**Hand-over after the visit: robot vacuum cleaner with mop and lidar**

The customer builds floor robots under contract for a large appliance manufacturer, which reopens prices every spring and sells one robot under several brand names. They need a robot that vacuums, wipes the floor damp in the same pass and finds its way by lidar. Volume is 100,000 a year.

- It runs under furniture with 110 mm of clearance, turns on the spot between chair legs 400 mm apart, and weighs 3.6 kg at most, empty.
- Suction 2,700 Pa; rated 50 W from a 14.4 V battery; 1.5 h on a charge; full again within 8 h.
- It cleans at 0.3 m/s, crosses 8 mm door strips and stops at stair edges. It must feel furniture at 6 N or less.
- It holds at least 250 ml of dust and 200 ml of water. The owner deals with both in one go, without turning the robot over, and clears out hair without tools.
- Their dock stays. It gives 20 V, 1.2 A through two sprung contacts 84 mm apart, 59 mm out from the face that the robot's nose touches. The tips work between 8 and 12 mm above the floor. An infrared beacon marks it.
- Each brand gets its own top surface, with no change to the large pieces.
- IEC 60335-2-2 applies, and the battery needs an IEC 62133 certificate.

The price aim is 80 US dollars ex works without the dock, and 3% less each year. Purchasing therefore wants bought parts that can be tendered again.

We have injection moulding, a toolroom, presses, machining, board assembly and final assembly in house. Regular suppliers cover castings, forgings, extrusions, sheet metal, tube, springs, turned and sintered parts, rubber, foam, textiles, thermoforming, plating and painting.

**Design reasoning**

## What the floor and the battery ask for

I plan on 3.2 kg empty. With water and dust that is about 3.5 kg, or 34 N, so a drive wheel carries about 17 N.

- **Door strip.** A wheel of radius 35 mm meets an 8 mm edge 39.5° from the bottom. Climbing takes 17 N × 35 mm × 0.64 = 0.38 N m, and a grip of 0.82 if nothing else pushes.
- **Stairs.** Stopping from 0.3 m/s at 3 m/s² takes 15 mm.
- **Energy.** 50 W for 1.5 h is 75 Wh. Eight 18650 cells of 3 Ah, 4S2P, give 14.4 V × 6 Ah = 86.4 Wh. Cells of 2.6 Ah are cheaper and the same size, but their 74.9 Wh would leave nothing in hand.

## Fitting it all under 110 mm

| Question | Taken | Weighed against it | Why |
|---|---|---|---|
| Plan | round, 350 mm, wheels on the middle line | flat front | to turn within 400 mm, a front 350 mm wide could lie only 97 mm ahead of the wheels, short of the caster |
| Scanner | fixed turret in the middle, 100 mm high | behind the front window | from there it sees only ahead |
| Battery | block, 38 × 38 × 135 mm | one flat layer, about 76 mm wide | only 47 mm lies between the tray's pivot and the caster's well |
| Dust and water | one box, drawn out at the rear | bin under a top lid, separate tank | one movement serves both, and the deck stays whole |
| Mop | still cloth on a sprung plate | two driven pads | pads need two more motors and gear trains; the price decides |
| Gearing | our own moulded gears | bought gearmotors | 12:46 teeth in two modules serve every gear stage, and bare motors are easy to tender |

The deck's top plate lies at 79 mm, and only the turret rises more than 0.3 mm above it. Battery and main board lie ahead of the roller, the box behind it. The blower stands beside the box at the right rear.

## Wheels that keep their grip

Each wheel sits on an arm 55.1 mm long that swings about its own motor's axis. It drops 30°, which is 27.5 mm, so the tyre still reaches the floor when the body rides up on a strip. A spring of about 11 N, 31.9 mm above the pivot, gives 6.4 N at the tyre. That is deliberately less than the least wheel load, estimated at 7.6 N, so that at rest the arm stays on its upper stop; with the arm's own weight it is 7.1 N, too close to an estimate to settle that. Driving forward also presses the wheel down, by 35/55.1 of its pull, because the pivot lies ahead of the axle.

| Axis | Needs | Gets |
|---|---|---|
| Drive wheel | 0.38 N m on the strip | 0.3 N m rated, 0.75 peak, through 56:1 |
| Side brush | friction, to be tested | 0.06 N m rated, 0.7 N at the tips |
| Roller | carpet drag, to be tested | 0.05 N m rated, 2.5 N at the bristles |
| Blower | 2,700 Pa | 0.012 N m at 20,000 rpm, 25 W at the shaft |
| Scanner | 300 rpm | its own motor, bought as one unit |

Sideways scrub is worst for the axle: 17 N sideways at 35 mm and 17 N upward at 1.5 mm give 51 MPa in its 5 mm section. Doubled for the notch at its step, that is 102 MPa; soft steel endures about 150 MPa in rotating bending. The 686 bearing sees under 70 N, against a static rating of about 440 N.

## Picking up dirt

The roller is 147 mm long. A motor in line with it, beyond the drive case, would need about 229 mm between wheel wells that are 203 mm apart. The motor therefore lies above the hood and drives through a belt and one gear pair, 7.7:1. The whole tray floats about 7 mm on a pivot 45 mm ahead of the roller, and skids set its height. A silicone bellows takes up that movement on the way to the box.

The side brushes reach 50 mm beyond the body, into corners. Felt washers keep hair out of their bushes.

Air rises through a flat filter in the box's lid and crosses to the blower in a duct under the deck. A foam gasket, 4 mm thick and squeezed to 2.8 mm, lets the box slide in and out beneath the duct.

## Dust and water in one drawer

The dust room is about 70 × 123 × 40 mm. Less 41 ml for the filter's frame, that leaves about 300 ml. The tank wraps behind and to the left: 6,550 mm² × 40 mm is about 260 ml. A valve shuts it when the box comes out. A small pump feeds two nozzles above the cloth.

## Feeling furniture and edges

The bumper covers the front half and moves 4 mm onto two microswitches. It passes beside their cases and presses only the levers' free ends. The front slots guide it; the wide side slots let a flank hit swing it.

The front edge sensors look 22.5 mm ahead of the caster's axle. After 15 mm of braking, 7.5 mm are left, or 25 ms for the electronics to react.

## Materials and processes at 100,000 a year

| Pieces | Material | Process | What it asks of the shape |
|---|---|---|---|
| Shell, chassis, bumper, box, duct, tray, guard | ABS | injection moulding | 0.6° of draft, walls about 2 mm, few slides |
| Windows, key | PC | injection moulding | windows clear to infrared |
| Gear cases, arm covers | PA6-GF30 | injection moulding | stiff seats for bearings and pins |
| Gears | acetal; second gear and idler PA6 | injection moulding | thin webs |
| Caster fork, latch, roller caps | acetal | injection moulding | snaps, sliding faces |
| Tyres, brush hubs | TPE | moulded over PA6 | splines or lobes |
| Roller core, blades | ABS, TPE | extrusion | one section throughout |
| Axles, caster stem | C10C steel | cold heading | axle journals ground |
| Turret disc; dock plates | aluminium; nickel-plated brass | stamping | flat blank; bent legs |
| Bellows, boot, plug, lid seal | silicone | pressed | beads that strip off the tool |
| Foam seals, felt, flap, lip, cloth | sheet | die cutting | flat outlines |
| Springs | spring steel; stainless near water | coiling | hooks or closed ends |

Moulding repays its tools at this volume and puts bosses, seats and snaps into the large pieces. The top plate is a separate piece, glued on, and so is the turret's disc. A brand changes those two.

Bought parts are 385 and 365 motors, 18650 cells, standard bearings, switches and screws, plus scanner, blower, pump and sensors. The pack comes with its protection board.

## Leads and tubes

The main board lies over the battery with sockets along its edges. Water tubes stay behind the roller, away from the board. Swinging motors and the bumper have slack loops. The scanner's 5 V plug is the only seven-way one, so it cannot enter the six-way 3.3 V sockets beside it.

## Building and opening it

The chassis takes the caster, dock plates, sensors, pump and blower, then the tray, side drives, wheel arms and board. The bumper goes on from the front and is held against its springs until the top cover's bosses enter its slots. Ten screws from below close the cover. Battery, roller, guard, brushes and mop follow from underneath.

The owner pulls off the guard to lift out the roller, and pulls out the caster's roller. Four screws open the battery door.

## Check against the brief

| Target | Verdict |
|---|---|
| 110 mm clearance | met, 100 mm |
| Turn within 400 mm | met, 350 mm; the brushes bend |
| 3.6 kg | 3.2 kg by estimate; to be weighed |
| 2,700 Pa | blower's rating, with no reserve for leaks and losses; these are to be worked out and the rating raised to match; to be tested at the inlet |
| 50 W, 1.5 h | 86.4 Wh at 50 W is 1.7 h, but blower, motors, scanner and pump are rated at 65.5 W together, or 1.3 h; the draw while cleaning is to be worked out, and a thriftier blower found if it exceeds 50 W; to be tested, and it falls as cells age, below 1.5 h once they have lost 13% |
| 8 h charge | 6 Ah at 1 A is 6 h plus the final taper; to be tested |
| 0.3 m/s | met; 160 rpm gives 0.59 m/s |
| 8 mm strip | peak torque suffices; grip, and the cloth's front edge on the strip, to be tested |
| Stair edges | to be tested; just after reversing, the caster points forward and its axle is only 11.5 mm behind the sensors, less than the braking distance from 0.3 m/s, so the robot's software, not part of this model, must hold it to 0.15 m/s for the next 100 mm, where braking takes 3.75 mm and 25 ms of reaction as much; nothing looks behind, so it must reverse only over floor it has just crossed; set on the dock by hand, it backs out over floor it has not, so it must turn after backing 100 mm, clear of the contacts, and the manual must ask for floor under the whole docked robot: its tail lies 175 mm behind the wheels, which thus stay on that floor |
| Touch of 6 N | springs estimated at 4.1 N; whether levers and friction stay within the other 1.9 N is to be worked out; corner hits to be tested; missed at the turret |
| Dust, water | met, about 300 and 260 ml |
| Both in one go | met |
| Hair without tools | met for roller and caster; missed for the side brushes, each held by a screw; they must snap onto their shafts instead, with a hold to be worked out and tested on carpet |
| Dock | met: plates 84 mm apart, 59 mm behind the nose, 9.6 mm up; two receivers on the bumper's board, to be ordered once the customer names the beacon's carrier frequency, look for it through the front window |
| Own top surface | met |
| Parts to re-tender | met for motors, cells and bearings; another scanner or blower may need new seats |
| IEC 60335-2-2, IEC 62133 | to be tested |
| 80 dollars, 3% less each year | neither costed yet; served by the still mop, shared tooth counts, bare motors and moulded-in fastenings |

Weak spots, of which all but the third stay open:

- The turret has no collision switch. If it wedges, the robot must notice from its wheels. Those push with 2 × 0.3 N m / 35 mm = 17 N at rated torque, so the turret's cap must yield on springs and close a switch below 6 N, which costs parts and room round the scanner.
- Spring and own weight together push an arm off its stop below a wheel load of about 7.1 N, close to the 7.6 N least load. A forward pull of 0.5 N × 55.1/35 = 0.8 N per wheel uses up that margin. The cloth, pressed on with 3.7 N, takes that much from each wheel at a friction of 0.43, so the wheel springs must be weakened; the ride height while mopping is then to be tested.
- With a full tank the centre of mass is only about 4 mm ahead of the axles, so a skid guards the tail.
- Some like plugs are told apart only by place and lead length, even the 5 V pump's and the 14.4 V roller's; where voltages differ, the number of ways must too.

The model below has neither the turret's switch nor the brushes' snaps, and release waits for both and for step 3. Next:

1. Work out the springs, travel and switch of the turret's cap, and draw them; its posts clear the spinning head by only 1 mm.
2. Work out how hard the brushes' snaps must hold, test them on carpet, and draw them.
3. Settle wheel springs, plugs and the open sums for power, suction, touch and cost.

design.py (build123d, millimetres) builds the pieces and their assembly, and ends with product, the parts list, where each made piece names the folder of its shop programs. Its other words: bodies: what moves as one, the first standing still; joins: how the copies of a body hold; joints: a tree, each at 0 in the pose drawn; stops: copies that meet at the end of a range; couples: gears, screws, belts and cables; followers: pushed along until they touch; rolls: how it runs on the floor; springs: their two ends; cables: drawn only; order: each copy with the way it comes from, and how far; show: about six seconds of the product at work; along: threaded on before the wire is fixed; slings: cloth or cord fast to two bodies; bends: pressed aside as the other moves; limbs: a latch, tab or flap that bends as part of its piece; yearly: how many are made in a year; spec: the ratings, loads, sizes and flows of such a product; drives: what moves each axis. Part 1 of 4:

FILE: design.py
"""Round lidar robot vacuum and mop: x forward, y left, z up, the floor at z = 0."""
import functools
import math

from build123d import *


DRAFT = 0.6  # degrees, on moulded walls
LEAN = math.tan(math.radians(DRAFT))
WALL = 2
SIDES = (1, -1)  # left, right
PILOT, CLEAR, BOSS = 2.3, 3.2, 6.2  # for 2.9 thread-forming screws
SMALL_PILOT, SMALL_CLEAR, SMALL_BOSS = 1.75, 2.5, 4.4  # for 2.2 thread-forming screws
PCB = 1.6

# Shell
BODY_R, SHELL_Z, SHELL_WALL, SHELL_END = 175, 19.3, 2.3, -12
SHOULDER_R, SHOULDER_Z = 174.2, 68.5
CREST_R, CREST_Z, VALLEY_R = 165, 79.3, 160.5
DECK_Z, DECK_UNDER, DECK_R = 76.5, 74.3, 156
PLATE_R, PLATE_Z = 154.5, 79
DECK_RIBS = [(66, 66, 0, 128), (140, 140, 0, 26), (-125, -125, 0, 84), (-143, -143, 0, 58), (0, 0, 51, 97), (66, 136, 52, 52), (44, 116, 92, 92), (-36, -36, 38, 146)]
PLATE_PEGS = [(-130, 0), (60, 0)]
END_WALL_Y = 160
DECK_Y = 154  # the deck's flanks leave the bumper room to swing
GRILLE_X, GRILLE_END, GRILLE_Z, GRILLE_PITCH, GRILLE_SLOTS, GRILLE_H = -21, 138, 33.5, 6, 5, 3
GRILLE_RIBS = (-50, -78, -105)
HATCH_Y, HATCH_Z = 73.8, 60  # opening for the box

# Bumper
BUMP = 4  # travel
BUMPER_END, STRIP_Z, BUMPER_Z, CREASE_Z, SEAM_Z = -5.5, 18, 22.3, 31.8, 67.3
BUMPER_FOOT_R, CREASE_R, SEAM_R, BUMPER_IN = 174.8, 174.2, 173.8, 171.3
FLANGE_R, FLANGE_Z = 157, 75.6
LUG_R, LUG_Z, LUGS = 148, DECK_UNDER - 0.4, ((-6, 12), (75, 16), (-91, 16))  # start and arc of the lugs under the deck
WINDOW_Y, WINDOW_Z, WINDOW_H, WINDOW_T, LEDGE = 140.5, 49, 30, 1.5, 2
EYE_ANGLE, EYE_W, EYE_H = -75.3, 25, 31  # wall sensor window
SHELF_Z, SHELF_X, SHELF_Y, EYE_FOOT = 31, 152, 22, 32.3
STRIP_R, STRIP_ANGLES = 168.3, (18, 37, 58, 81)
TAB_Z, FRONT_TAB, SIDE_TAB = 62.9, (14, 0.1), (17, 1.2)  # width, and play in the slot to each side
TOF_SCREWS = [(156, s * 17.5) for s in SIDES]
BUMP_SPRING_X, BUMP_SEAT_X, BUMP_SPRING_Y, BUMP_SPRING_Z, BUMP_SPRING_D = 152.5, 170, 9, 25.4, 5.5

# Turret and keys
TOP_Z, CAP_R, CAP_Z, DISC_R, DISC_T = 100, 37.4, 89.5, 33.4, 0.5
COLLAR_R, COLLAR_IN, COLLAR_Z = 40.8, 37.7, 82.6
TURRET_POSTS, TURRET_POST_IN = ((0, 4.5), (123, 9), (-123, 9)), 34.3  # angle and width of each; their inner radius
WELL_R, WELL_Z = 48.5, 72  # the turret's seat in the deck
LIDAR_SCREWS = [(a * 31.5, b * 31.5) for a in SIDES for b in SIDES]
LIDAR_Z, LIDAR_MOTOR_Y, LIDAR_BELT_Z, LIDAR_HEAD_PULLEY, LIDAR_PULLEY = 60, 52, 67.7, 63, 9
KEY_X, KEY_L, KEY_W, BEZEL = 104.5, 51, 19, 1.5
KEY_PITCH, KEY_PIVOT_Z, KEY_BOARD_Z, KEY_ROCK, KEY_TRAVEL = 30, 75.4, 68.6, 1.9, 0.5
KEY_SCREWS = [(KEY_X, s * 17) for s in SIDES]

# Chassis
PAN_X, PAN_R, PAN_FLAT, UNDER_Z, FLOOR_Z, RIM_Z = -4, 164, 158, 10, 12.2, 20
POST_Z = 62.7
TAB_POSTS = [(x, s * y) for x, y in ((140, 30), (84, 124)) for s in SIDES]
POSTS = TAB_POSTS + [(x, s * y) for x, y in ((82, 80), (-26, 153.3), (-128, 84)) for s in SIDES]
BAY_X, BAY_Y, BAY_Z, BAY_MOUTH, RUNNER = -42, 73, 57, -144, 0.4
RIB, RIB_Z, FRAME_Z, FRAME_Y = 1.3, 14.8, 58, (45, 137)
FLOOR_RIBS = [(x, x, 75, 170) for x in (-60, -85, -105)] + [(-140, -39, 112, 112), (106, 106, 0, 92), (128, 128, 20, 100), (99, 160, 66, 66), (73, 140, 86, 86), (73, 110, 134, 134),
                                                           (39, 59, 18, 18), (39, 59, 65, 65), (-40, -33, 12, 12), (-40, -23, 44, 44)]  # x0, x1, y0, y1 on the left
BATTERY_X, BATTERY_W, BATTERY_L, BATTERY_PLAY, BATTERY_ROOF = 79.8, 38, 135, 1, 50.8  # a 4S2P pack of 18650 cells with its board and sleeve
DOOR_SCREWS = [(x, s * y) for x, y in ((53.5, 24), (106, 56)) for s in SIDES]
PACK_CONTACT, PACK_CONTACT_W, PACK_CONTACT_L, PACK_FLANGE, PACK_PITCH = (BATTERY_X, 57), 16, 10, 0.8, 5
BOARD_Z = 59
BOARD_SCREWS = [(x, s * y) for x, y in ((68, 46), (125, 30)) for s in SIDES]
CLIFFS = [(142, 45, 108), (142, -45, -108), (8, 151.6, 180), (8, -151.6, 180)]  # x, y, the way its ear points
CLIFF_EAR, CLIFF_EAR_Z = 11.5, 19
HALLS, HALL_EAR = [(-34.5, -58, -90), (-34.5, -86, 90)], 9  # they sense the box and the mop
MAGNET_D, MAGNET_H = 8, 3
BOX_MAGNET, BOX_MAGNET_D, BOX_MAGNET_H = (-52, HALLS[0][1]), 10, 4  # it works its switch through two walls
RAMP_X, RAMP_Y, RAMP_Z = (39, 57), (10, 34), 5  # ribs that lead a sill under the roller's guard
TAIL_X, TAIL_R, TAIL_Z = -146, 11, 2.5  # the skid that keeps the robot from rocking back
CONTACT_X, CONTACT_Y, CONTACT, CONTACT_T = 116, 42, 15, 0.4
SPEAKER, SPEAKER_Z = (-62, 129), 21
BLOWER_LEAD, PUMP_LEAD, SPEAKER_LEAD, CLIFF_LEAD = (-33, 56.5), (81, 52), (77, 55), 32.5  # where the long leads lie in their guides
HALL_LEAD = -27.5
MOP_Z, MOP_X, MOP_R, MOP_RISE, MOP_DROP = 4, -25, 154, 1.5, 2.5
MOP_SPRINGS, MOP_SPRING_D, MOP_SEAT_Z = [(-82, s * 60) for s in SIDES], 10, UNDER_Z + 1
MOP_CLIPS = [(x, s * 92) for x in (-49, -114) for s in SIDES]

# Gears
SMALL, LARGE, SHIFT = 12, 46, 0.3  # teeth of every stage, and the pinion's profile shift
FINE, COARSE = 0.5, 0.7  # modules
STAGE = LARGE / SMALL
FINE_C, COARSE_C = (m * (SMALL + LARGE) / 2 for m in (FINE, COARSE))
PLATE, PIN_FIT = 2.4, 0.02  # the wall that a motor is screwed to; how tight a gear's pin sits in its blind holes
SEAT_FIT, THIN_FIT = 0.08, 0.05  # how tight a bearing or bush sits against its shoulder, in a stout boss and in a thin one
LEAD_IN = 0.3
MOTOR_D, MOTOR_385, MOTOR_365, MOTOR_SHAFT, MOTOR_BOSS, MOTOR_SCREWS = 27.7, 37.8, 32.6, 2.3, 10, 16
SHAFT_END, PINION_Z, PINION_W = 12, 2.6, 5.4  # from the motor's face

# Wheel modules
WHEEL_R, WHEEL_W, RIM_R, TREADS, DROP = 35, 18, 31.3, 24, 30
ARM = FINE_C + 2 * COARSE_C  # pivot to axle
ARM_Y, ARM_NOSE, ARM_TAIL, ARM_DEEP, SLEEVE = 125.5, 16, 19.6, 13.5, 25
WHEEL_GAP, WHEEL_BEARING_Z, BUSH_Z = 1.5, -9, 14.5
ARM_SCREWS = [(12.4, 0), (-45, 19.6), (-45, -19.6), (-ARM - 20, 0)]
ARM_PINS = [(-FINE_C, 2), (-FINE_C - COARSE_C, 3)]  # place, diameter
HORN_LEAN, HORN_R, HORN_ROOT, HORN_TIP, HORN_EYE, FINGER_R = 15, 33, 7, 3.5, 2.2, 28
WHEEL_WELL = (-40, 74, 101.5, 145.8)  # x0, x1, y0, y1
HOUSING_SCREWS = [(-30, 96.3), (73.5, 96.3), (36, 151)]
HOUSING_ROOF, HOOK_X, WHEEL_SPRING_D = 57, -26, 6.5
LIFT_SWITCH, BUMP_SWITCH = (40.4, 120.5, 59), (67.2, 108.4, 61)  # arm and bumper pass beside the case and press the lever's free end, which gives if they overrun
SW_L, SW_H, SW_T, SW_PITCH, SW_HINGE, SW_LIFT, SW_REACH = 12.8, 6.5, 5.8, 6.5, (-5.4, 5.3), 12.5, 18  # 13 x 6 microswitch with a long lever
SW_STROKE = 13.3
SWITCH_SCREWS = [(x, y + SW_PITCH / 2, z) for x, y, z in (LIFT_SWITCH, BUMP_SWITCH)]

# Side brushes
BRUSH_X, BRUSH_Y, BRUSH_R, TUFTS, TUFT_W, TUFT_T = 97, 105, 82, 3, 4.5, 2
TUFT_SLOPE = 5  # the tufts lie on the floor, flatter than they hang when free
BRUSH_TURN = {1: 5 * 360 / LARGE, -1: 10 * 360 / LARGE}
BRUSH_Z, BRUSH_HUB_R, BRUSH_ARM_R, BRUSH_SQUARE, BRUSH_CORE_D = 4.7, 13, 31, 4.1, 9
BRUSH_SEAT, BRUSH_TOP = BRUSH_Z + 2, BRUSH_Z + 7  # the screw's head lies sunk in the core
SIDE_ANGLE, SIDE_Z, SIDE_R, SIDE_DEEP = 54, 18.5, 14.3, 13.4
SIDE_LID_SCREWS = [(k * FINE_C, s * 13.2) for k, s in ((0.5, 1), (1.5, 1), (1.5, -1))]
SIDE_FEET = [(k * FINE_C, s * 13.2) for k, s in ((0.5, -1), (2.5, 1), (2.5, -1))]

# Caster
CASTER_X, CASTER_R, CASTER_W, TRAIL, FORK_R, FORK_Z, CASTER_TOP = 125, 13, 13, 5.5, 21, 33, 46
CASTER_PIN, RUNNER_Z, FINGER_Y = (3, 35), 4, (11, 14.6)

# Roller and tray
ROLLER_X, ROLLER_R, ROLLER_L, ROLLER_END, ROLLER_SQUARE = 8, 20, 147, 75, 6  # the core ends ROLLER_END to the right
CORE_R, CORE_HEX, STRIPS = 12, 13, 3
BLOCK_W, BLOCK_H, BLOCK_L, POCKET_Y = 12, 10, 6, 91
HOOD_R, HOOD_Y, HOOD_FOOT, HOOD_WALL = 21.4, 79.5, 7, 1.8
PIVOT_X, PIVOT_Y, PIVOT_D, FLOAT, SINK = 53, 40, 4.4, 6, 3.5  # degrees up and down from where the bristles just touch the floor
CAP_SCREWS = [(PIVOT_X, s * 53) for s in SIDES]
ROLLER_MOTOR = (15, 34)  # ahead of and above the roller's axis
BELT_TEETH, BELT_PITCH, BELT_W, PULLEY_TEETH, IDLER_TEETH, BELT_C = 55, 2, 6, 16, 32, 30.58
DRIVE_R, DRIVE_DEEP, DRIVE_EAR = 14.3, 15.3, 26
THROAT_Z, THROAT_W, THROAT_H, SPIGOT_X = 33, 60, 18, -21
BEAD_L, BEAD_H, KEEPER_Y = 1.8, 1.3, 20  # the beads of the spigot; the posts that keep the throat in its notch
TRAY_LUG_Y, GUARD_HOOK_Y, GUARD_Z, SKID_Z = 66, 52, 4.6, 1.2

# Box, air and water
BOX_X, BOX_Y, BOX_R, BOX_Z, BOX_WALL = -45, 73.15, 164, 55, 1.8
TANK_X, TANK_Y = -118, 53  # the walls between dust and water
FILTER, FILTER_W, FILTER_L, FILTER_T = (-81, -9), 50, 96, 8
FILL = (-138, 30)
GRIP_Y, GRIP_Z = 40, 24.5
LATCH_Y, LATCH_X, LATCH_TRAVEL, LATCH_SPRING = 11, -171.6, 3.8, (-167.2, 30, 50)  # spring: x, foot, top
DUCT_Z, DUCT_TOP, GASKET = 59.8, 72.9, 4  # all three foam seals are squeezed by 30%
DUCT_SCREWS = [(-81, 50), (-115.5, -20), (-46.5, -68), (-109, -100)]
BLOWER, BLOWER_R, BLOWER_Z, BLOWER_H, INLET_D, CRADLE_R, CRADLE_Z = (-76, -110), 33, 26, 31, 28, 17.5, 23
IMPELLER_R, IMPELLER_Z, BLOWER_RPM = 30, 18, 20000  # the volute lies round and under the impeller
VALVE_Y, VALVE_Z, WATER_X, NOZZLE_Y = 62, 20, -34.5, 27
ELBOW_SCREW = (-26.5, 56)
PUMP_X, PUMP_Y, PUMP_EAR_Z = -62, 88, 19
PUMP_SCREWS = [(-68, 103), (-98, 103)]


# ---------------------------------------------------------------- sketches and features that the pieces share

ADD, CUT, KEEP, ASIDE = Mode.ADD, Mode.SUBTRACT, Mode.INTERSECT, Mode.PRIVATE
ALONG_X = Plane.YZ  # sketch in (y, z), extrude along x
ALONG_Y = Plane.XZ  # sketch in (x, z), extrude along -y


def polar(r, angle, at=(0, 0)):
    return at[0] + r * math.cos(math.radians(angle)), at[1] + r * math.sin(math.radians(angle))


def turned_to(spot, at, angle):
    """A point of a frame that stands at `at`, turned by angle."""
    return polar(spot[1], angle + 90, polar(spot[0], angle, at))


def rect(x0, x1, y0, y1, r=0):
    with BuildSketch() as outline:
        with Locations(((x0 + x1) / 2, (y0 + y1) / 2)):
            RectangleRounded(abs(x1 - x0), abs(y1 - y0), r) if r else Rectangle(abs(x1 - x0), abs(y1 - y0))
    return outline.sketch


def rects(spots, w, h, r=0):
    with BuildSketch() as outline:
        with Locations(*spots):
            RectangleRounded(w, h, r) if r else Rectangle(w, h)
    return outline.sketch


def ribs(runs):
    """Straight ribs (x0, x1, y0, y1) on the left, and their mirror images."""
    with BuildSketch() as outline:
        for x0, x1, y0, y1 in runs:
            with Locations(*[((x0 + x1) / 2, s * (y0 + y1) / 2) for s in SIDES]):
                Rectangle(x1 - x0 + RIB, y1 - y0 + RIB)
    return outline.sketch


def shape(points):
    """A closed outline; a third number rounds that corner."""
    with BuildSketch() as outline:
        with BuildLine():
            Polyline(*[p[:2] for p in points], close=True)
        make_face()
        for x, y, *r in points:
            if r:
                fillet(outline.vertices().sort_by_distance((x, y, 0))[0], r[0])
    return outline.sketch


def hull(*circles):
    """The outline that a band takes round circles (x, y, r), given anticlockwise."""
    normals = []
    for (x0, y0, r0), (x1, y1, r1) in zip(circles, circles[1:] + circles[:1]):
        normals.append(math.degrees(math.atan2(y1 - y0, x1 - x0) - math.acos((r0 - r1) / math.hypot(x1 - x0, y1 - y0))))
    with BuildSketch() as outline:
        with BuildLine():
            for k, (x, y, r) in enumerate(circles):
                start, end, after = normals[k - 1], normals[k], circles[(k + 1) % len(circles)]
                ThreePointArc(*(polar(r, start + f * ((end - start) % 360), (x, y)) for f in (0, 0.5, 1)))
                Line(polar(r, end, (x, y)), polar(after[2], end, after))
        make_face()
    return outline.sketch


def pad(outline, z0, z1, mode=ADD, draft=DRAFT, on=Plane.XY):
    """Extrudes an outline that is true at z0 and leans in toward z1."""
    way = on.z_dir * math.copysign(1, z1 - z0)
    faces = [on.offset(z0) * face for face in outline.faces()]
    faces = [face if face.normal_at().dot(way) > 0 else -face for face in faces]
    return extrude(faces, abs(z1 - z0), dir=way, taper=draft, mode=mode)


def flat(outline, z0, z1, mode=ADD, on=Plane.XY):
    """The same without draft."""
    return pad(outline, z0, z1, mode, 0, on)


def pegs(spots, d, z0, z1, mode=ADD, draft=DRAFT, on=Plane.XY):
    """Round bosses or cores, d across at z0, that narrow toward z1."""
    high, way = abs(z1 - z0), on.z_dir * math.copysign(1, z1 - z0)
    tip = d / 2 - high * math.tan(math.radians(draft))
    feet = [Plane(on.from_local_coords((x, y, z0)), z_dir=way) for x, y in spots]
    return put([Solid.make_cone(d / 2, tip, high, foot) if draft else Solid.make_cylinder(d / 2, high, foot) for foot in feet], mode)


def rods(spots, d, z0, z1, mode=ADD, on=Plane.XY):
    return pegs(spots, d, z0, z1, mode, 0, on)


def holes(spots, d, z0, z1, on=Plane.XY):
    return pegs(spots, d, z0, z1, CUT, 0, on)


def put(solids, mode=ADD):
    if mode != ASIDE:
        add(solids, mode=mode)
    return Compound(list(solids))


def spun(profile, mode=ADD, at=(0, 0), start=0, arc=360):
    """Revolves a half section (r, z) about an upright axis."""
    section = Plane.XZ * (shape(profile) if isinstance(profile, list) else profile).face()
    return put([Pos(*at) * Rot(0, 0, start) * Solid.revolve(section, arc, Axis.Z)], mode)


def pilots(spots, z0, z1, d=PILOT):
    """Holes for thread-forming screws, with a lead-in at the mouth z0."""
    way = math.copysign(1, z1 - z0)
    lean = abs(z1 - z0) * LEAN / 2
    section = [(0, z0), (d / 2 + 0.3, z0), (d / 2 + lean, z0 + way * 0.4), (d / 2 - lean, z1), (0, z1)]
    put([spun(section, ASIDE, spot).solid() for spot in spots], CUT)


def bores(spots, d, z0, z1):
    """Seats for what is pressed in, with a lead-in at the mouth z0."""
    section = [(0, z0), (d / 2 + LEAD_IN, z0), (d / 2, z0 + math.copysign(LEAD_IN, z1 - z0)), (d / 2, z1), (0, z1)]
    put([spun(section, ASIDE, spot).solid() for spot in spots], CUT)


def dowels(circles, z0, way):
    """Tapered pegs that find a case's inner wall (x, y, r, angle) before its cover meets the gears' pins."""
    pegs([polar(r - 1.55, angle, (x, y)) for x, y, r, angle in circles], 3, z0, z0 + way * 3.2, draft=8)


def ring(spots, outside, inside, z0, z1):
    """A round wall with draft on both faces."""
    lean = abs(z1 - z0) * LEAN
    section = [(inside / 2 - lean, z0), (outside / 2 + lean, z0), (outside / 2, z1), (inside / 2, z1)]
    put([spun(section, ASIDE, spot).solid() for spot in spots])


def copies(solid, count, mode=ADD, start=0):
    """A polar pattern about z."""
    return put([Rot(0, 0, start + 360 * k / count) * one for k in range(count) for one in solid.solids()], mode)


def knurl(d, z0, z1):
    """Straight ridges on a shaft along z."""
    copies(flat(rect(d / 2 - 0.1, d / 2 + 0.025, -0.1, 0.1), z0, z1, ASIDE), 10)


@functools.cache
def teeth(module, count):
    """Involute outline, 20 degrees. A pinion has a tooth on x, a wheel a gap."""
    pinion, alpha = count == SMALL, math.radians(20)
    shift, thinner = (SHIFT, 0.03) if pinion else (-SHIFT, 0.13)
    pitch = module * count / 2
    base, root, tip = pitch * math.cos(alpha), pitch + module * (shift - 1.25), pitch + module * (shift + (0.9 if pinion else 1))

    def half(r):
        roll = math.acos(min(base / r, 1))
        thick = (math.pi / 2 + 2 * shift * math.tan(alpha) - thinner) / count
        return math.degrees(thick + math.tan(alpha) - alpha - math.tan(roll) + roll)

    low, step, edges = max(base, root), 360 / count, []
    flank = (low, (low + tip) / 2, tip)
    for k in range(count):
        middle = step * (k if pinion else k + 0.5)
        rise, fall = ([polar(r, middle + s * half(r)) for r in flank[::-s]] for s in (-1, 1))
        feet = polar(root, middle + half(low)), polar(root, middle + step - half(low))
        edges += [Edge.make_three_point_arc(*rise), Edge.make_line(rise[2], fall[0]), Edge.make_three_point_arc(*fall), Edge.make_line(*feet)]
        if root < base:
            edges += [Edge.make_line(fall[2], feet[0]), Edge.make_line(feet[1], polar(low, middle + step - half(low)))]
    return Face(Wire(edges))


O = [(0, 0)]


# ---------------------------------------------------------------- top cover, plate, turret and keys

def shell_section(inset=0.0):
    """The rear shell as a solid half section, inset from its skin."""
    shoulder = (SHOULDER_R - inset, SHOULDER_Z)
    with BuildSketch() as section:
        with BuildLine():
            Polyline((CREST_R - inset / 10, CREST_Z - inset), (VALLEY_R + inset / 4, DECK_Z - inset * 22 / 23), (0, DECK_Z - inset * 22 / 23),
                     (0, SHELL_Z), (BODY_R - inset, SHELL_Z), shoulder)
            TangentArc(shoulder, (CREST_R - inset / 10, CREST_Z - inset), tangent=(SHOULDER_R - BODY_R, SHOULDER_Z - SHELL_Z))
        make_face()
    return section.sketch


def behind(x, y=200):
    """All that lies behind x, with draft."""
    return pad(rect(-200, x, -y, y), SHELL_Z - 1, CREST_Z + 1, ASIDE)


def hatch():
    return pad(rect(-190, -140, -HATCH_Y - 0.5, HATCH_Y + 0.5), SHELL_Z - 1, HATCH_Z, ASIDE)


def stadium(length, width, x=KEY_X):
    return hull((x - (length - width) / 2, 0, width / 2), (x + (length - width) / 2, 0, width / 2))


def tray_stop():
    """Where the top of the roller's drive case arrives when the tray floats right up."""
    x, z = turned_to((ROLLER_X + ROLLER_MOTOR[0] - PIVOT_X, ROLLER_MOTOR[1]), (PIVOT_X, ROLLER_R), -FLOAT)
    return x, -HOOD_Y - HOOD_WALL - DRIVE_DEEP + 2, z + DRIVE_R


def make_top_cover():
    room = spun(shell_section(SHELL_WALL), ASIDE)
    with BuildPart() as cover:
        spun(shell_section())
        add(behind(SHELL_END), mode=KEEP)
        add(room & (behind(SHELL_END - SHELL_WALL - 0.3) + behind(0, END_WALL_Y)), mode=CUT)
        flat(rect(SHELL_END - 4, 0, -BODY_R + SHELL_WALL + 0.2, BODY_R - SHELL_WALL - 0.2), SHELL_Z, RIM_Z + 1.5, CUT)
        rods([(PAN_X, 0)], 2 * DECK_R, DECK_UNDER, DECK_Z)
        flat(Sketch([rect(SHELL_END + 1, 40, s * DECK_Y, s * (DECK_R + 1)).face() for s in SIDES]), DECK_UNDER, DECK_Z, CUT)
        add(hatch(), mode=CUT)
        for side in SIDES:  # exhaust grilles
            slots = [spun([(168, z - GRILLE_H / 2 + 0.6), (177, z - GRILLE_H / 2 - 0.2), (177, z + GRILLE_H / 2 + 0.2), (168, z + GRILLE_H / 2 - 0.6)],
                          ASIDE, start=90 if side > 0 else -GRILLE_END, arc=GRILLE_END - 90) & flat(rect(-200, GRILLE_X, -200, 200), 0, TOP_Z, ASIDE)
                     for z in (GRILLE_Z + k * GRILLE_PITCH for k in range(GRILLE_SLOTS))]
            add(slots, mode=CUT)
            add([room & pad(rect(x - 1.1, x + 1.1, side * math.sqrt(168 ** 2 - x * x), side * 180), CREST_Z, GRILLE_Z - 4, ASIDE) for x in GRILLE_RIBS])
        # seat of the turret, with the bosses that carry turret and lidar
        spun([(0, DECK_UNDER), (WELL_R + WALL, DECK_UNDER), (WELL_R + WALL - 0.05, WELL_Z - 0.5), (WELL_R + 0.1, WELL_Z - 2.2), (0, WELL_Z - 2.2)])
        pegs(O, 2 * WELL_R, DECK_Z, WELL_Z, CUT)
        holes(O, 2 * COLLAR_IN, WELL_Z - 3, WELL_Z)
        pegs(LIDAR_SCREWS, SMALL_BOSS + 0.4, WELL_Z - 2.2, LIDAR_Z + 2)
        pilots(LIDAR_SCREWS, LIDAR_Z + 2, WELL_Z, SMALL_PILOT)
        # stiffening ribs, bosses and the tray's stop
        flat(ribs(DECK_RIBS), DECK_UNDER, DECK_UNDER - 2.8)
        pad(rects(TAB_POSTS[:2], 1.6, 11) + rects([(x, y - math.copysign(1, y)) for x, y in TAB_POSTS[2:]], 1.6, 12.4), DECK_UNDER, TAB_Z + 2.2)
        pegs(POSTS, BOSS + 0.2, DECK_UNDER, POST_Z)
        pilots(POSTS, POST_Z, DECK_UNDER)
        pegs(DUCT_SCREWS, BOSS + 0.2, DECK_UNDER, DUCT_Z + WALL)
        pilots(DUCT_SCREWS, DUCT_Z + WALL, DECK_UNDER)
        pad(rects([tray_stop()[:2]], 10, 1.6), DECK_UNDER, tray_stop()[2])
        pad(rects([(BAY_X + 1.3, s * KEEPER_Y) for s in SIDES], 2.1, 8), WELL_Z - 1, THROAT_Z + THROAT_H / 2 + 1.4)  # keep the throat in its notch
        # key opening with its trunnion seats
        pad(rects([(KEY_X, s * (KEY_W / 2 + 2)) for s in SIDES], 6, 5), DECK_UNDER, DECK_UNDER - 1.5)
        pegs(KEY_SCREWS, SMALL_BOSS + 0.2, DECK_UNDER, KEY_BOARD_Z + 1)
        pilots(KEY_SCREWS, KEY_BOARD_Z + 1, DECK_Z - 0.8, SMALL_PILOT)
        pad(stadium(KEY_L + 0.7, KEY_W + 0.7), DECK_Z, DECK_UNDER - 2, CUT)
        flat(rects([(KEY_X, 0)], 2.2, KEY_W + 5.6), KEY_PIVOT_Z - 1.05, DECK_Z, CUT)
        holes(PLATE_PEGS, 3.2, DECK_UNDER, DECK_Z)
    return cover.part


def make_top_plate():
    with BuildPart() as plate:
        spun([(COLLAR_R + 0.3, DECK_Z), (PLATE_R + 1.5, DECK_Z), (PLATE_R + 1.45, PLATE_Z - 1.3), (PLATE_R, PLATE_Z), (COLLAR_R + 0.7, PLATE_Z), (COLLAR_R + 0.3, PLATE_Z - 0.4)])
        flat(stadium(KEY_L + 2 * BEZEL + 0.7, KEY_W + 2 * BEZEL + 0.7), DECK_Z, PLATE_Z, CUT)
        pegs(PLATE_PEGS, 3, DECK_Z, DECK_UNDER + 0.2, draft=3)
    return plate.part


def make_turret():
    top = TOP_Z - DISC_T
    with BuildPart() as turret:
        spun([(0, top), (DISC_R + 0.15, top), (DISC_R + 0.15, TOP_Z - 0.1), (CAP_R - 0.15, TOP_Z - 0.1, 3.2), (CAP_R, CAP_Z), (CAP_R - WALL, CAP_Z),
              (CAP_R - WALL - 0.12, top - WALL, 1.4), (0, top - WALL)])
        spun([(COLLAR_IN, COLLAR_Z), (COLLAR_IN + 0.9, COLLAR_Z), (COLLAR_IN + 1.3, PLATE_Z + 0.9, 1.5), (COLLAR_R - 0.07, PLATE_Z + 0.1), (COLLAR_R, WELL_Z + WALL),
              (WELL_R - 0.3, WELL_Z + WALL), (WELL_R - 0.3, WELL_Z), (COLLAR_IN + 0.15, WELL_Z)])
        post = spun([(TURRET_POST_IN, top - 1), (CAP_R - WALL, top - 1), (CAP_R - 1, CAP_Z), (CAP_R, CAP_Z), (COLLAR_IN + 0.9, COLLAR_Z), (COLLAR_IN + 0.9, WELL_Z + 3),
                     (COLLAR_IN, WELL_Z + 3), (TURRET_POST_IN + 0.2, COLLAR_Z - 1.5)], ASIDE)
        for angle, width in TURRET_POSTS:  # each runs on as a rib inside cap and collar
            add(Rot(0, 0, angle) * (post & pad(rect(30, 45, -width / 2 - 0.1, width / 2 + 0.1), top, WELL_Z, ASIDE)))
        holes(LIDAR_SCREWS, SMALL_CLEAR, WELL_Z, WELL_Z + WALL)
    return turret.part


def make_turret_disc():
    with BuildPart() as disc:
        rods(O, 2 * DISC_R, 0, DISC_T)
    return disc.part


def make_key():
    """One rocker for both keys: power at the front, home at the rear."""
    with BuildPart() as key:
        pad(stadium(KEY_L, KEY_W, 0), 0, PLATE_Z + 0.1 - KEY_PIVOT_Z)
        chamfer(key.faces().sort_by(Axis.Z)[-1].edges(), 0.3)
        pad(stadium(KEY_L - 3, KEY_W - 3, 0), 0, 1.9, CUT)
        rods(O, 2, KEY_W / 2 - 1.4, KEY_W / 2 + 2.6, on=ALONG_Y)  # trunnions
        rods(O, 2, 1.4 - KEY_W / 2, -KEY_W / 2 - 2.6, on=ALONG_Y)
        pegs([(s * KEY_PITCH / 2, 0) for s in SIDES], 2.2, 1.9, KEY_BOARD_Z + 1 + 5 - KEY_PIVOT_Z, draft=3)
    return key.part


def make_key_bezel():
    with BuildPart() as bezel:
        flat(stadium(KEY_L + 2 * BEZEL + 0.5, KEY_W + 2 * BEZEL + 0.5, 0), 0, PLATE_Z + 0.2 - DECK_Z)
        chamfer(bezel.faces().sort_by(Axis.Z)[-1].edges(), 0.4)
        flat(stadium(KEY_L + 0.5, KEY_W + 0.5, 0), 0, PLATE_Z + 0.2 - DECK_Z, CUT)
    return bezel.part


# ---------------------------------------------------------------- bumper

STRIP_SCREWS = [polar(STRIP_R, s * angle) for angle in STRIP_ANGLES for s in SIDES]
EYE_X = polar(SEAM_R, EYE_ANGLE)[0]


def ahead():
    """All that lies ahead of the bumper's ends, with draft."""
    return pad(rect(BUMPER_END - 0.3, 200, -200, 200), STRIP_Z, CREST_Z + 1, ASIDE)


def glazing(inset=0.0, depth=WINDOW_T):
    """The layer of the bumper's wall in which the windows lie."""
    return spun([(CREASE_R - depth, CREASE_Z), (CREASE_R - inset, CREASE_Z), (SEAM_R - inset, SEAM_Z), (SEAM_R - depth, SEAM_Z)], ASIDE, start=-90, arc=180)


def window_prism(grow=0.0):
    return flat(rects([(0, WINDOW_Z)], 2 * (WINDOW_Y + grow), WINDOW_H + 2 * grow, 3.5 + grow), 60, 180, ASIDE, ALONG_X)


def eye_prism(grow=0.0):
    return flat(rects([(EYE_X, WINDOW_Z)], EYE_W - 0.8 + 2 * grow, EYE_H + 2 * grow, 10.5 + grow), 150, 180, ASIDE, ALONG_Y)


TABS = [(*post, *tab) for post, tab in zip(TAB_POSTS, (FRONT_TAB, FRONT_TAB, SIDE_TAB, SIDE_TAB))]


def tab_prism(x, y, width):
    """A tab's outline, drawn down to the shelf."""
    lean = (TAB_Z - SHELF_Z) * LEAN
    return pad(rect(x - 6.8 - lean, 190, y - width / 2 - lean, y + width / 2 + lean, 3), SHELF_Z, TAB_Z + 2, ASIDE)


def bumper_room():
    """Inside the bumper's wall, which is thickest at the shelf."""
    return spun([(0, BUMPER_Z), (BUMPER_IN + 0.7, BUMPER_Z), (BUMPER_IN, SHELF_Z), (BUMPER_IN + 0.4, SEAM_Z), (0, SEAM_Z)], ASIDE)


def make_bumper():
    in_wall = spun([(0, BUMPER_Z), (BUMPER_IN + 0.9, BUMPER_Z), (BUMPER_IN + 0.6, SEAM_Z), (0, SEAM_Z)], ASIDE)
    tab_section = spun([(BUMPER_IN, SHELF_Z), (BUMPER_IN + 0.6, SHELF_Z), (BUMPER_IN + 0.6, TAB_Z + 2), (100, TAB_Z + 2), (100, TAB_Z), (BUMPER_IN - 0.35, TAB_Z)], ASIDE)
    with BuildPart() as bumper:
        spun([(0, BUMPER_Z), (BUMPER_FOOT_R, BUMPER_Z), (CREASE_R + 0.25, CREASE_Z - 0.6), (CREASE_R, CREASE_Z), (SEAM_R, SEAM_Z), (0, SEAM_Z)])
        add(bumper_room(), mode=CUT)
        add(ahead(), mode=KEEP)
        # Slotted tabs, each on a post of the wall. The front slots guide; the side slots are wide, so that they take up the
        # mouldings' scatter, and a hit on a flank swings the bumper about the far one onto its switch
        for x, y, width, play in TABS:
            r = BOSS / 2 + 0.15
            add(tab_prism(x, y, width) & tab_section)
            flat(rect(x - r, x + BUMP + r, y - r - play, y + r + play, r - 0.2), TAB_Z, TAB_Z + 2, CUT)
        add([window_prism(0.15) & glazing(-1), eye_prism(0.15) & glazing(-1, WINDOW_T + 0.4)], mode=CUT)
        pane_y = (TAB_POSTS[0][1] - FRONT_TAB[0] / 2, TAB_POSTS[0][1] + FRONT_TAB[0] / 2, TAB_POSTS[2][1] - SIDE_TAB[0] / 2)
        panes = [(-pane_y[0], pane_y[0]), pane_y[1:], (-pane_y[2], -pane_y[1])]
        for y0, y1 in panes:
            flat(rect(y0 + 1, y1 - 1, WINDOW_Z - WINDOW_H / 2 + LEDGE, WINDOW_Z + WINDOW_H / 2 - LEDGE, 2), 100, 180, CUT, ALONG_X)
        add(eye_prism(-LEDGE), mode=CUT)
        # shelf of the sensors, spring seats and the strip's bosses
        add(flat(rect(SHELF_X, 185, -SHELF_Y, SHELF_Y, 3), SHELF_Z - 1, SHELF_Z + 1, ASIDE) & in_wall)
        holes([(CASTER_X + BUMP, 0)], 2 * (FORK_R + 4), SHELF_Z - 1, SHELF_Z + 1)
        pegs(TOF_SCREWS, SMALL_BOSS + 0.2, SHELF_Z + 1, SHELF_Z + 5)
        pilots(TOF_SCREWS, SHELF_Z + 5, SHELF_Z - 1, SMALL_PILOT)
        for y in (s * BUMP_SPRING_Y for s in SIDES):  # sockets 5 deep, which the strip closes from below
            add(pad(rect(BUMP_SEAT_X - 5, 180, y - 4.5, y + 4.5), SHELF_Z - 1, BUMPER_Z, ASIDE) & in_wall)
            pad(rect(160, BUMP_SEAT_X + 0.05, y - 2.95, y + 2.95), BUMPER_Z, BUMP_SPRING_Z + BUMP_SPRING_D / 2 + 0.2, CUT)
        for angle in STRIP_ANGLES:
            put([Rot(0, 0, s * angle) * pad(rect(STRIP_R, BUMPER_IN + 1, -0.8, 0.8), SHELF_Z, BUMPER_Z, ASIDE).solid() for s in SIDES])
        pegs(STRIP_SCREWS, SMALL_BOSS + 0.2, SHELF_Z, BUMPER_Z)
        pegs(STRIP_SCREWS[-1:], SMALL_BOSS + 0.2, SHELF_Z, EYE_FOOT)  # this one carries the wall sensor too
        pilots(STRIP_SCREWS, BUMPER_Z, SHELF_Z, SMALL_PILOT)
        holes(STRIP_SCREWS[-1:], SMALL_PILOT, SHELF_Z, EYE_FOOT)
    return bumper.part


def cap_section():
    tongue, crest, under = BUMPER_IN + 0.3, (CREST_R, CREST_Z), (CREST_R - 0.2, CREST_Z - SHELL_WALL)
    with BuildSketch() as section:
        with BuildLine():
            Polyline(crest, (VALLEY_R + 0.4, FLANGE_Z + 0.5), (VALLEY_R + 0.3, FLANGE_Z), (FLANGE_R, FLANGE_Z), (FLANGE_R, FLANGE_Z - WALL), (VALLEY_R + 1, FLANGE_Z - WALL), under)
            Polyline((tongue - 1.1, SHOULDER_Z + 1), (tongue - 1, SEAM_Z - 1.8), (tongue - 0.2, SEAM_Z - 1.8), (tongue, SEAM_Z), (SHOULDER_R + 0.02, SEAM_Z), (SHOULDER_R, SHOULDER_Z))
            TangentArc((SHOULDER_R, SHOULDER_Z), crest, tangent=(SHOULDER_R - BODY_R, SHOULDER_Z - SHELL_Z))
            TangentArc((tongue - 1.1, SHOULDER_Z + 1), under, tangent=(-0.03, 1))
        make_face()
    return section.sketch


def make_bumper_cap():
    with BuildPart() as cap:
        spun(cap_section(), start=-100, arc=200)
        for start, arc in LUGS:  # they bear under the deck when the robot is lifted by its bumper
            spun([(LUG_R, LUG_Z), (LUG_R, LUG_Z - WALL), (FLANGE_R + 2, LUG_Z - WALL), (FLANGE_R + 3.5, LUG_Z)], start=start, arc=arc)
        add(ahead(), mode=KEEP)
    return cap.part


def make_bumper_strip():
    with BuildPart() as strip:
        spun([(STRIP_R - 3.3, BUMPER_Z), (BODY_R - 0.3, BUMPER_Z), (BODY_R, BUMPER_Z - 0.4), (BODY_R - 0.1, STRIP_Z, 0.8), (BODY_R - 1.9, STRIP_Z), (BODY_R - 2, BUMPER_Z - WALL),
              (STRIP_R - 3.3, BUMPER_Z - WALL)], start=-100, arc=200)
        pad(rect(BUMPER_END - 0.25, 200, -200, 200), BUMPER_Z, STRIP_Z, KEEP)
        holes(STRIP_SCREWS, SMALL_CLEAR, STRIP_Z, BUMPER_Z)
    return strip.part


def make_front_window():
    with BuildPart() as window:
        add(glazing())
        add(window_prism(), mode=KEEP)
    return window.part


def make_wall_window():
    with BuildPart() as window:
        add(glazing(0.6, WINDOW_T + 0.4))
        add(eye_prism(), mode=KEEP)
    return window.part


# ---------------------------------------------------------------- chassis and what lies on it

def mirrored(spots):
    return [(x, s * y) for s in SIDES for x, y in spots]


def side_spots(spots):
    """Points of both side drives, in the chassis."""
    return [turned_to(spot, (BRUSH_X, s * BRUSH_Y), -s * SIDE_ANGLE) for s in SIDES for spot in spots]


CLIFF_SCREWS = [polar(CLIFF_EAR, angle, (x, y)) for x, y, angle in CLIFFS]
HALL_SCREWS = [polar(HALL_EAR, angle, (x, y)) for x, y, angle in HALLS]
NOZZLES = [(WATER_X, s * NOZZLE_Y) for s in SIDES]


def pan(inset=0.0):
    """The dish of the chassis as a solid, inset from its skin."""
    return spun([(0, UNDER_Z + inset), (PAN_FLAT - 0.4 * inset, UNDER_Z + inset), (PAN_R - 0.06 - inset, RIM_Z - 4 + 0.4 * inset),
                 (PAN_R + 0.03 - inset, RIM_Z + 2 * bool(inset)), (0, RIM_Z + 2 * bool(inset))], ASIDE, (PAN_X, 0))


def bay():
    """The room of the box, open to the rear."""
    lean = (BAY_Z - FLOOR_Z) * LEAN
    mouth = pad(rect(-200, BAY_MOUTH - 0.5, -HATCH_Y - 0.3, HATCH_Y + 0.3), RIM_Z + 2, FLOOR_Z, ASIDE)
    return pad(rect(-200, BAY_X + lean, -BAY_Y - lean, BAY_Y + lean, 3), BAY_Z, FLOOR_Z, ASIDE) + mouth


def battery_outline(grow):
    return rect(BATTERY_X - BATTERY_W / 2 - grow, BATTERY_X + BATTERY_W / 2 + grow, -BATTERY_L / 2 - grow, BATTERY_L / 2 + grow, 2 + grow)


def pack_contact_outline(grow):
    return rects([PACK_CONTACT], PACK_CONTACT_W + 2 * grow, PACK_CONTACT_L + 2 * grow, 0.6 + grow)


def door_ears(grow):
    edge = BATTERY_W / 2 - 4
    return Sketch([rect(x + s * (3.2 + grow), BATTERY_X + s * edge, y - 3.2 - grow, y + 3.2 + grow, 3 + grow).face()
                   for x, y in DOOR_SCREWS for s in [1 if x > BATTERY_X else -1]])


def bosses(spots, top, d=BOSS, pilot=PILOT, deep=9):
    """Screw bosses on the floor, cored from below where they are tall."""
    pegs(spots, d + 2 * (top - FLOOR_Z) * LEAN, UNDER_Z + 1, top)
    pilots(spots, top, max(top - deep, FLOOR_Z - 0.7), pilot)
    if top - deep > FLOOR_Z + 3:
        pegs(spots, d - 2.6 + 2 * (top - deep - UNDER_Z) * LEAN, UNDER_Z, top - deep - 1.5, CUT)


def lug_stop():
    """The height at which the tray's lugs lie when it hangs right down."""
    return turned_to((ROLLER_X - 35.5 - PIVOT_X, -WALL), (PIVOT_X, ROLLER_R), SINK)[1]

def make_chassis():
    root, (x0, x1, y0, y1) = UNDER_Z + 1, WHEEL_WELL
    lean, caster = (WHEEL_R - root) * LEAN, (CASTER_X, 0)
    with BuildPart() as chassis:
        add(pan())
        add(pan(FLOOR_Z - UNDER_Z), mode=CUT)
        for s in SIDES:  # wheel wells with the lower halves of the arms' bearings
            add(pad(rect(x0 - lean, x1 + lean, s * (y0 - lean), s * (y1 + lean), 4.2), root, WHEEL_R, ASIDE)
                - pad(rect(x0 + WALL, x1 - WALL, s * (y0 + WALL), s * (y1 - WALL), 2), WHEEL_R, root, ASIDE))
            holes([(ARM, WHEEL_R)], 2 * ARM_NOSE - 0.2, -s * (y0 - 1), -s * (y0 + 6), ALONG_Y)
            holes([(ARM, WHEEL_R)], 8.3, -s * (y1 - 3), -s * (y1 + 1), ALONG_Y)
        bosses(mirrored(HOUSING_SCREWS), WHEEL_R + 1)
        pad(rect(BAY_MOUTH, BAY_X + 2.6, -BAY_Y - 2.6, BAY_Y + 2.6, 1), root, BAY_Z)
        add(flat(ribs(FLOOR_RIBS), root, RIB_Z, ASIDE) & pan(1))
        wall = spun([(PAN_R - 2.1, RIM_Z), (PAN_R + 0.03, RIM_Z), (PAN_R - 0.32, FRAME_Z), (PAN_R - 1.75, FRAME_Z)], ASIDE, (PAN_X, 0))
        for s in SIDES:  # front walls behind the bumper
            add(wall & pad(rect(60, 180, s * FRAME_Y[0], s * FRAME_Y[1]), RIM_Z - 1, FRAME_Z + 1, ASIDE))
        pegs(POSTS, 10.6, root, POST_Z)
        pad(rects(TAB_POSTS[2:], 2.4, 15), root, POST_Z)
        pegs(side_spots(SIDE_FEET), 7.6, root, SIDE_Z)
        ring(side_spots(O), 17.2, 14.3, root, SIDE_Z - 2.5)
        for y in (s * BUMP_SPRING_Y for s in SIDES):  # channels of the bumper's springs, 6.5 deep; the bumper's shelf roofs them
            mouth = BUMP_SPRING_X + 6.5
            add(pad(rect(BUMP_SPRING_X - 1.8, mouth, y - 4.7, y + 4.7), root, SHELF_Z - 1.5, ASIDE) - pad(rect(BUMP_SPRING_X - 0.05, 170, y - 3.1, y + 3.1), SHELF_Z - 1.5, root, ASIDE))
            pad(rect(BUMP_SPRING_X - 1, mouth, y - 0.75, y + 0.75), root, BUMP_SPRING_Z - BUMP_SPRING_D / 2 - 0.2)
        spun([(PAN_FLAT, UNDER_Z), (185, UNDER_Z), (185, RIM_Z), (PAN_R + 0.03, RIM_Z), (PAN_R - 0.06, RIM_Z - 4)], CUT, (PAN_X, 0))
        # flange that closes the gap to the rear shell
        add((rods(O, 2 * (BODY_R - SHELL_WALL - 0.25), SHELL_Z, SHELL_Z + WALL, ASIDE) - pan(FLOOR_Z - UNDER_Z)) & flat(rect(-200, SHELL_END - 1, -200, 200), 0, 30, ASIDE))
        add(bay(), mode=CUT)
        flat(rects([(-98, s * 50) for s in SIDES], 100, 3, 1), FLOOR_Z, FLOOR_Z + RUNNER)
        add(spun([(PAN_FLAT + 0.8, UNDER_Z), (170, UNDER_Z), (170, FLOOR_Z), (PAN_FLAT + 0.8, FLOOR_Z)], ASIDE, (PAN_X, 0)) & flat(rect(-200, -100, -BAY_Y, BAY_Y), 0, 30, ASIDE), mode=CUT)
        pad(rect(BAY_X - 2, BAY_X + 4, -THROAT_W / 2 - 1.55, THROAT_W / 2 + 1.55), BAY_Z, THROAT_Z - THROAT_H / 2 - 1.4, CUT)
        pad(rect(BAY_X - 2, BAY_X + 4, VALVE_Y - 2.8, VALVE_Y + 2.8), BAY_Z, VALVE_Z - 2.2, CUT)
        # wells of the top cover's screws
        pegs(POSTS, 7.4, UNDER_Z, POST_Z - WALL, CUT)
        holes(POSTS, CLEAR, POST_Z - WALL, POST_Z)
        # battery bay, with the saddles of the roller tray behind it
        pad(battery_outline(WALL + BATTERY_PLAY), root, BATTERY_ROOF + WALL)
        pad(door_ears(1.9), root, UNDER_Z + 2 * WALL)
        pegs(DOOR_SCREWS, SMALL_BOSS + 0.5, UNDER_Z + 2 * WALL, UNDER_Z + 9)
        pad(rects([(PIVOT_X + 0.3, s * (PIVOT_Y + 3.3)) for s in SIDES], 11, 3.2), root, ROLLER_R + PIVOT_D / 2 + 0.1)
        flat(hull((PIVOT_X, ROLLER_R, PIVOT_D / 2 + 0.12), (PIVOT_X, ROLLER_R + 5, PIVOT_D / 2 + 0.2)), -PIVOT_Y - 6, PIVOT_Y + 6, CUT, ALONG_Y)
        bosses(CAP_SCREWS, ROLLER_R + PIVOT_D / 2 + 0.1)
        pad(battery_outline(BATTERY_PLAY), UNDER_Z, BATTERY_ROOF, CUT)
        flat(door_ears(0.2), UNDER_Z, UNDER_Z + WALL, CUT)
        pilots(DOOR_SCREWS, UNDER_Z + WALL, UNDER_Z + 7.5, SMALL_PILOT)
        flat(pack_contact_outline(0.15), BATTERY_ROOF, BATTERY_ROOF + WALL, CUT)
        flat(pack_contact_outline(1.5), BATTERY_ROOF, BATTERY_ROOF + PACK_FLANGE, CUT)
        pegs(BOARD_SCREWS[:2], BOSS + 0.2, BATTERY_ROOF + WALL, BOARD_Z)
        pilots(BOARD_SCREWS[:2], BOARD_Z, BATTERY_ROOF + 1.2)
        bosses(BOARD_SCREWS[2:], BOARD_Z, deep=8.5)
        # caster well
        spun([(0, root), (FORK_R + 3.6, root), (FORK_R + 3.4, FORK_Z + 3, 3), (4.1, FORK_Z + 3), (4, CASTER_TOP), (0, CASTER_TOP)], at=caster)
        spun([(0, UNDER_Z), (FORK_R + 1.6, UNDER_Z), (FORK_R + 1.4, FORK_Z + 1, 1), (4.5, FORK_Z + 1), (4.5, FORK_Z), (2.4, FORK_Z), (2.13, FORK_Z + 0.4), (2.06, FORK_Z + 7),
              (2.13, CASTER_TOP), (0, CASTER_TOP)], CUT, caster)
        # seats of the blower, speaker, pump, nozzles and sensors
        ring([BLOWER], 2 * (CRADLE_R + WALL), 2 * CRADLE_R, root, CRADLE_Z)
        ring([SPEAKER], 28, 24.5, root, SPEAKER_Z)
        bosses(PUMP_SCREWS + CLIFF_SCREWS + HALL_SCREWS + [ELBOW_SCREW], CLIFF_EAR_Z, SMALL_BOSS, SMALL_PILOT)
        pad(rects([(ROLLER_X - 33.3, s * TRAY_LUG_Y) for s in SIDES], 4.4, 2), root, lug_stop())
        pegs(NOZZLES, 6.4, root, FLOOR_Z + 2.3)
        holes(NOZZLES, 2.92, root + 0.2, FLOOR_Z + 2.3)
        holes(NOZZLES, 1.5, UNDER_Z, root + 0.2)
        # slotted guides of the leads to blower, Hall switches, pump and speaker
        pad(rect(BAY_X + 1, HALL_LEAD + 3.5, -51.2, -48.8), root, FRAME_Z)
        pad(rects([(BLOWER_LEAD[0], -50)], 4.4, 4) + rects([(HALL_LEAD, -50)], 2.6, 4), FRAME_Z, BLOWER_LEAD[1] - 0.8, CUT)
        pad(rect(-29.2, -26.8, SPEAKER_LEAD[0] - 3.5, PUMP_LEAD[0] + 4.5), root, FRAME_Z)
        for (y, z), width, low in ((PUMP_LEAD, 3.3, 0.65), (SPEAKER_LEAD, 1.2, 1.55)):
            pad(rects([(-28, y)], 4, width), FRAME_Z, z - low, CUT)
        # under the floor: ramps ahead of the roller, the tail's skid, seats of the mop's springs
        ramp = flat(shape([(RAMP_X[0], UNDER_Z), (RAMP_X[0] + 1, RAMP_Z), (RAMP_X[0] + 4, RAMP_Z), (RAMP_X[1], UNDER_Z)]), -50, 50, ASIDE, ALONG_Y)
        add([ramp & pad(rects([(sum(RAMP_X) / 2, s * y)], 30, 1.8), UNDER_Z, 0, ASIDE) for y in RAMP_Y for s in SIDES])
        spun([(0, TAIL_Z), (3, TAIL_Z, 4), (TAIL_R, UNDER_Z), (0, UNDER_Z)], at=(TAIL_X, 0))
        spun([(0, TAIL_Z + WALL), (2.2, TAIL_Z + WALL), (TAIL_R - 2.8, UNDER_Z + 0.1), (TAIL_R - 2.7, FLOOR_Z), (0, FLOOR_Z)], CUT, (TAIL_X, 0))
        pegs(MOP_SPRINGS, MOP_SPRING_D + 2, UNDER_Z, MOP_SEAT_Z, CUT, 30)
        # openings in the floor
        openings = [rect(-34, 52, s * (y0 + 2.9), s * (y1 - 2.5), 3) for s in SIDES]
        openings += [shape([(-22, -100.6, 2), (38.5, -100.6, 2), (38.5, 84, 3), (19, 84, 1), (19, 95, 2), (-5, 95, 2), (-5, 84, 1), (-22, 84, 3)])]
        openings += [Pos(x, y) * Rot(0, 0, angle) * rects(O, 13.4, 6, 1) for x, y, angle in CLIFFS]
        openings += [rects([(CONTACT_X, s * CONTACT_Y + t * (CONTACT / 2 + 0.3)) for s in SIDES for t in SIDES], 5.2, 1.3)]
        openings += [rects([(x, y - math.copysign(0.7, y)) for x, y in MOP_CLIPS], 6.5, 2.6)]
        flat(Sketch([face for opening in openings for face in opening.faces()]), UNDER_Z, FLOOR_Z, CUT)
        holes(side_spots(O), 14.2, UNDER_Z, FLOOR_Z)
        pegs(side_spots(SIDE_FEET), 4.8, UNDER_Z, SIDE_Z - WALL, CUT)
        holes(side_spots(SIDE_FEET), SMALL_CLEAR, SIDE_Z - WALL, SIDE_Z)
    return chassis.part


def make_battery_door():
    with BuildPart() as door:
        flat(battery_outline(BATTERY_PLAY - 0.3) + door_ears(0), 0, WALL)
        holes(DOOR_SCREWS, SMALL_CLEAR, 0, WALL)
    return door.part


def make_pivot_cap():
    with BuildPart() as cap:
        flat(rect(-4, 4, -11.5, 4, 1.5), 0, WALL)
        holes(O, CLEAR, 0, WALL)
    return cap.part


CONTACT_LEG = [(2.5, 0), (2.5, 2.3), (3, 2.3), (2.2, 4.5), (1.6, 7.5)]  # half its outline, up from the plate: a barb, then a solder tab


def make_charging_plate():
    t, leg = CONTACT_T, [(x, max(z, CONTACT_T)) for x, z in CONTACT_LEG]
    with BuildPart() as plate:
        flat(rects(O, CONTACT, CONTACT, 1.5), -t, 0)
        for s in SIDES:
            outer, inner = (rods([(s * CONTACT / 2, t)], d, -leg[0][0], leg[0][0], ASIDE, ALONG_X) for d in (4 * t, 2 * t))
            add((outer - inner) & flat(rect(-5, 5, s * CONTACT / 2, s * CONTACT), -t, t, ASIDE))
            flat(shape(leg + [(-x, z) for x, z in leg[::-1]]), s * (CONTACT / 2 + t), s * (CONTACT / 2 + 2 * t), on=ALONG_Y)
    return plate.part


# ---------------------------------------------------------------- caster

def finger_gap():
    """Half the room between two fingers of the fork, from its top down to their barbs: (from the pin's middle, z)."""
    r = CASTER_PIN[0] / 2
    return [(r + 0.3, FORK_Z), (r + 0.05, CASTER_R - 0.55), (r - 0.35, CASTER_R - 1.05), (r - 0.35, CASTER_R - 1.4)]


def make_caster_fork():
    """Its cheeks are runners that lead a sill down to the roller. The pin bears in their slots and snaps between four
    fingers, so that about 9 N pull the roller out for cleaning."""
    cheek, skirt, r = CASTER_W / 2 + 0.4, UNDER_Z + 1, CASTER_PIN[0] / 2
    runner = shape([(-FORK_R, FORK_Z - 1), (-FORK_R, skirt + 1), (-TRAIL - 6, RUNNER_Z, 3), (2, RUNNER_Z, 6), (FORK_R, skirt + 0.5), (FORK_R, FORK_Z - 1)])
    slot = hull((-TRAIL, CASTER_R, r + 0.02), (-TRAIL, 0, r + 0.6))
    finger = finger_gap() + [(r + 0.5, CASTER_R - 3), (r + 1.8, CASTER_R - 3), (r + 2.3, FORK_Z)]
    with BuildPart() as fork:
        spun([(0, FORK_Z), (FORK_R, FORK_Z), (FORK_R - 0.25, skirt, 0.8), (FORK_R - 1.65, skirt), (FORK_R - 1.9, FORK_Z - WALL), (4, FORK_Z - WALL),
              (3.95, FORK_Z - 5.3), (0, FORK_Z - 5.3)])
        for s in SIDES:
            side = pad(rect(-30, 30, s * (cheek - 0.2), s * (cheek + 2.2)), FORK_Z - 1, 0, ASIDE) & pegs(O, 2 * FORK_R - 1.6, FORK_Z, 0, ASIDE)
            add(flat(runner - slot, -20, 20, ASIDE, ALONG_Y) & side)
            band = pad(rect(-20, 20, s * FINGER_Y[0], s * FINGER_Y[1]), FORK_Z - 1, 0, ASIDE)
            add([flat(shape([(way * u - TRAIL, z) for u, z in finger]), -20, 20, ASIDE, ALONG_Y) & band for way in SIDES])
            add(finger_window(s), mode=CUT)
        bores(O, 3.94, FORK_Z - 5.3, FORK_Z)
    return fork.part


def finger_window(side):
    half = finger_gap()
    section = [(u - TRAIL, z) for u, z in half] + [(-u - TRAIL, z) for u, z in half[::-1]]
    return flat(shape(section), -side * (FINGER_Y[0] - 0.2), -side * (FINGER_Y[1] + 0.2), ASIDE, ALONG_Y)


def make_caster_roller():
    half, bore, rim = CASTER_W / 2, CASTER_PIN[0] / 2 + 0.08, CASTER_R - 2.6
    with BuildPart() as roller:
        spun([(bore, 0), (bore + 0.07, -half), (3.4, -half), (3.5, -1), (rim, -1), (rim + 0.1, 0.4 - half), (CASTER_R - 1, 0.4 - half, 0.8), (CASTER_R, -1.5, 6), (CASTER_R + 0.02, 0),
              (CASTER_R, 1.5, 6), (CASTER_R - 1, half - 0.4, 0.8), (rim + 0.1, half - 0.4), (rim, 1), (3.5, 1), (3.4, half), (bore + 0.07, half)])
    return roller.part


STEM_D, STEM_HEAD, STEM_L, STEM_GROOVE = 4, (6.5, 1.2), 20.5, 18.5


def make_caster_stem():
    r, head, high = STEM_D / 2, STEM_HEAD[0] / 2, STEM_HEAD[1]
    with BuildPart() as stem:
        spun([(0, -high), (head, -high, 0.3), (head, 0), (r, 0), (r, STEM_GROOVE), (1.6, STEM_GROOVE), (1.6, STEM_GROOVE + 0.65), (r, STEM_GROOVE + 0.65),
              (r, STEM_L - 0.4), (r - 0.4, STEM_L), (0, STEM_L)])
    return stem.part


# ---------------------------------------------------------------- gears

def wheel_blank(module, width, hub):
    """A large wheel on z = 0 with a sunk web."""
    rim = module * (LARGE / 2 - SHIFT - 1.25) - 1.6
    flat(teeth(module, LARGE), 0, width)
    sunk = (width - 1.8) / 2
    for face, way in ((0, 1), (width, -1)):
        spun([(hub, face), (rim, face), (rim - 0.2, face + way * sunk), (hub + 0.2, face + way * sunk)], CUT)


def cluster(module, width, pinion_module, length, pin):
    with BuildPart() as gear:
        wheel_blank(module, width, pinion_module * (SMALL / 2 + 1.5))
        flat(teeth(pinion_module, SMALL), width, length)
        waist = pin / 2 + 0.04  # two drafted core pins meet in the middle
        mouth = waist + length * LEAN / 2
        spun([(0, 0), (mouth + LEAD_IN, 0), (mouth, LEAD_IN), (waist, length / 2), (mouth, length - LEAD_IN), (mouth + LEAD_IN, length), (0, length)], CUT)
    return gear.part


def make_pinion():
    """Pressed on until the end of its bore meets the shaft."""
    with BuildPart() as pinion:
        flat(teeth(FINE, SMALL), 0, PINION_W)
        pegs(O, 4.8, PINION_W, SHAFT_END - PINION_Z + 0.8)
        bores(O, MOTOR_SHAFT - 0.04, 0, SHAFT_END - PINION_Z)
        pegs(O, MOTOR_SHAFT + 0.04, 0, 3.5, CUT)
    return pinion.part


def make_first_gear():
    return cluster(FINE, 4, COARSE, 9.8, ARM_PINS[0][1])


def make_second_gear():
    return cluster(COARSE, 4, COARSE, 9.8, ARM_PINS[1][1])


def make_axle_gear():
    with BuildPart() as gear:
        wheel_blank(COARSE, 5.4, 6)
        bores(O, 6.94, 0, 4.4)  # it stops on the axle's step
        holes(O, 4.6, 4.4, 5.4)
    return gear.part


def make_side_gear():
    return cluster(FINE, 3, FINE, 6.7, 2)
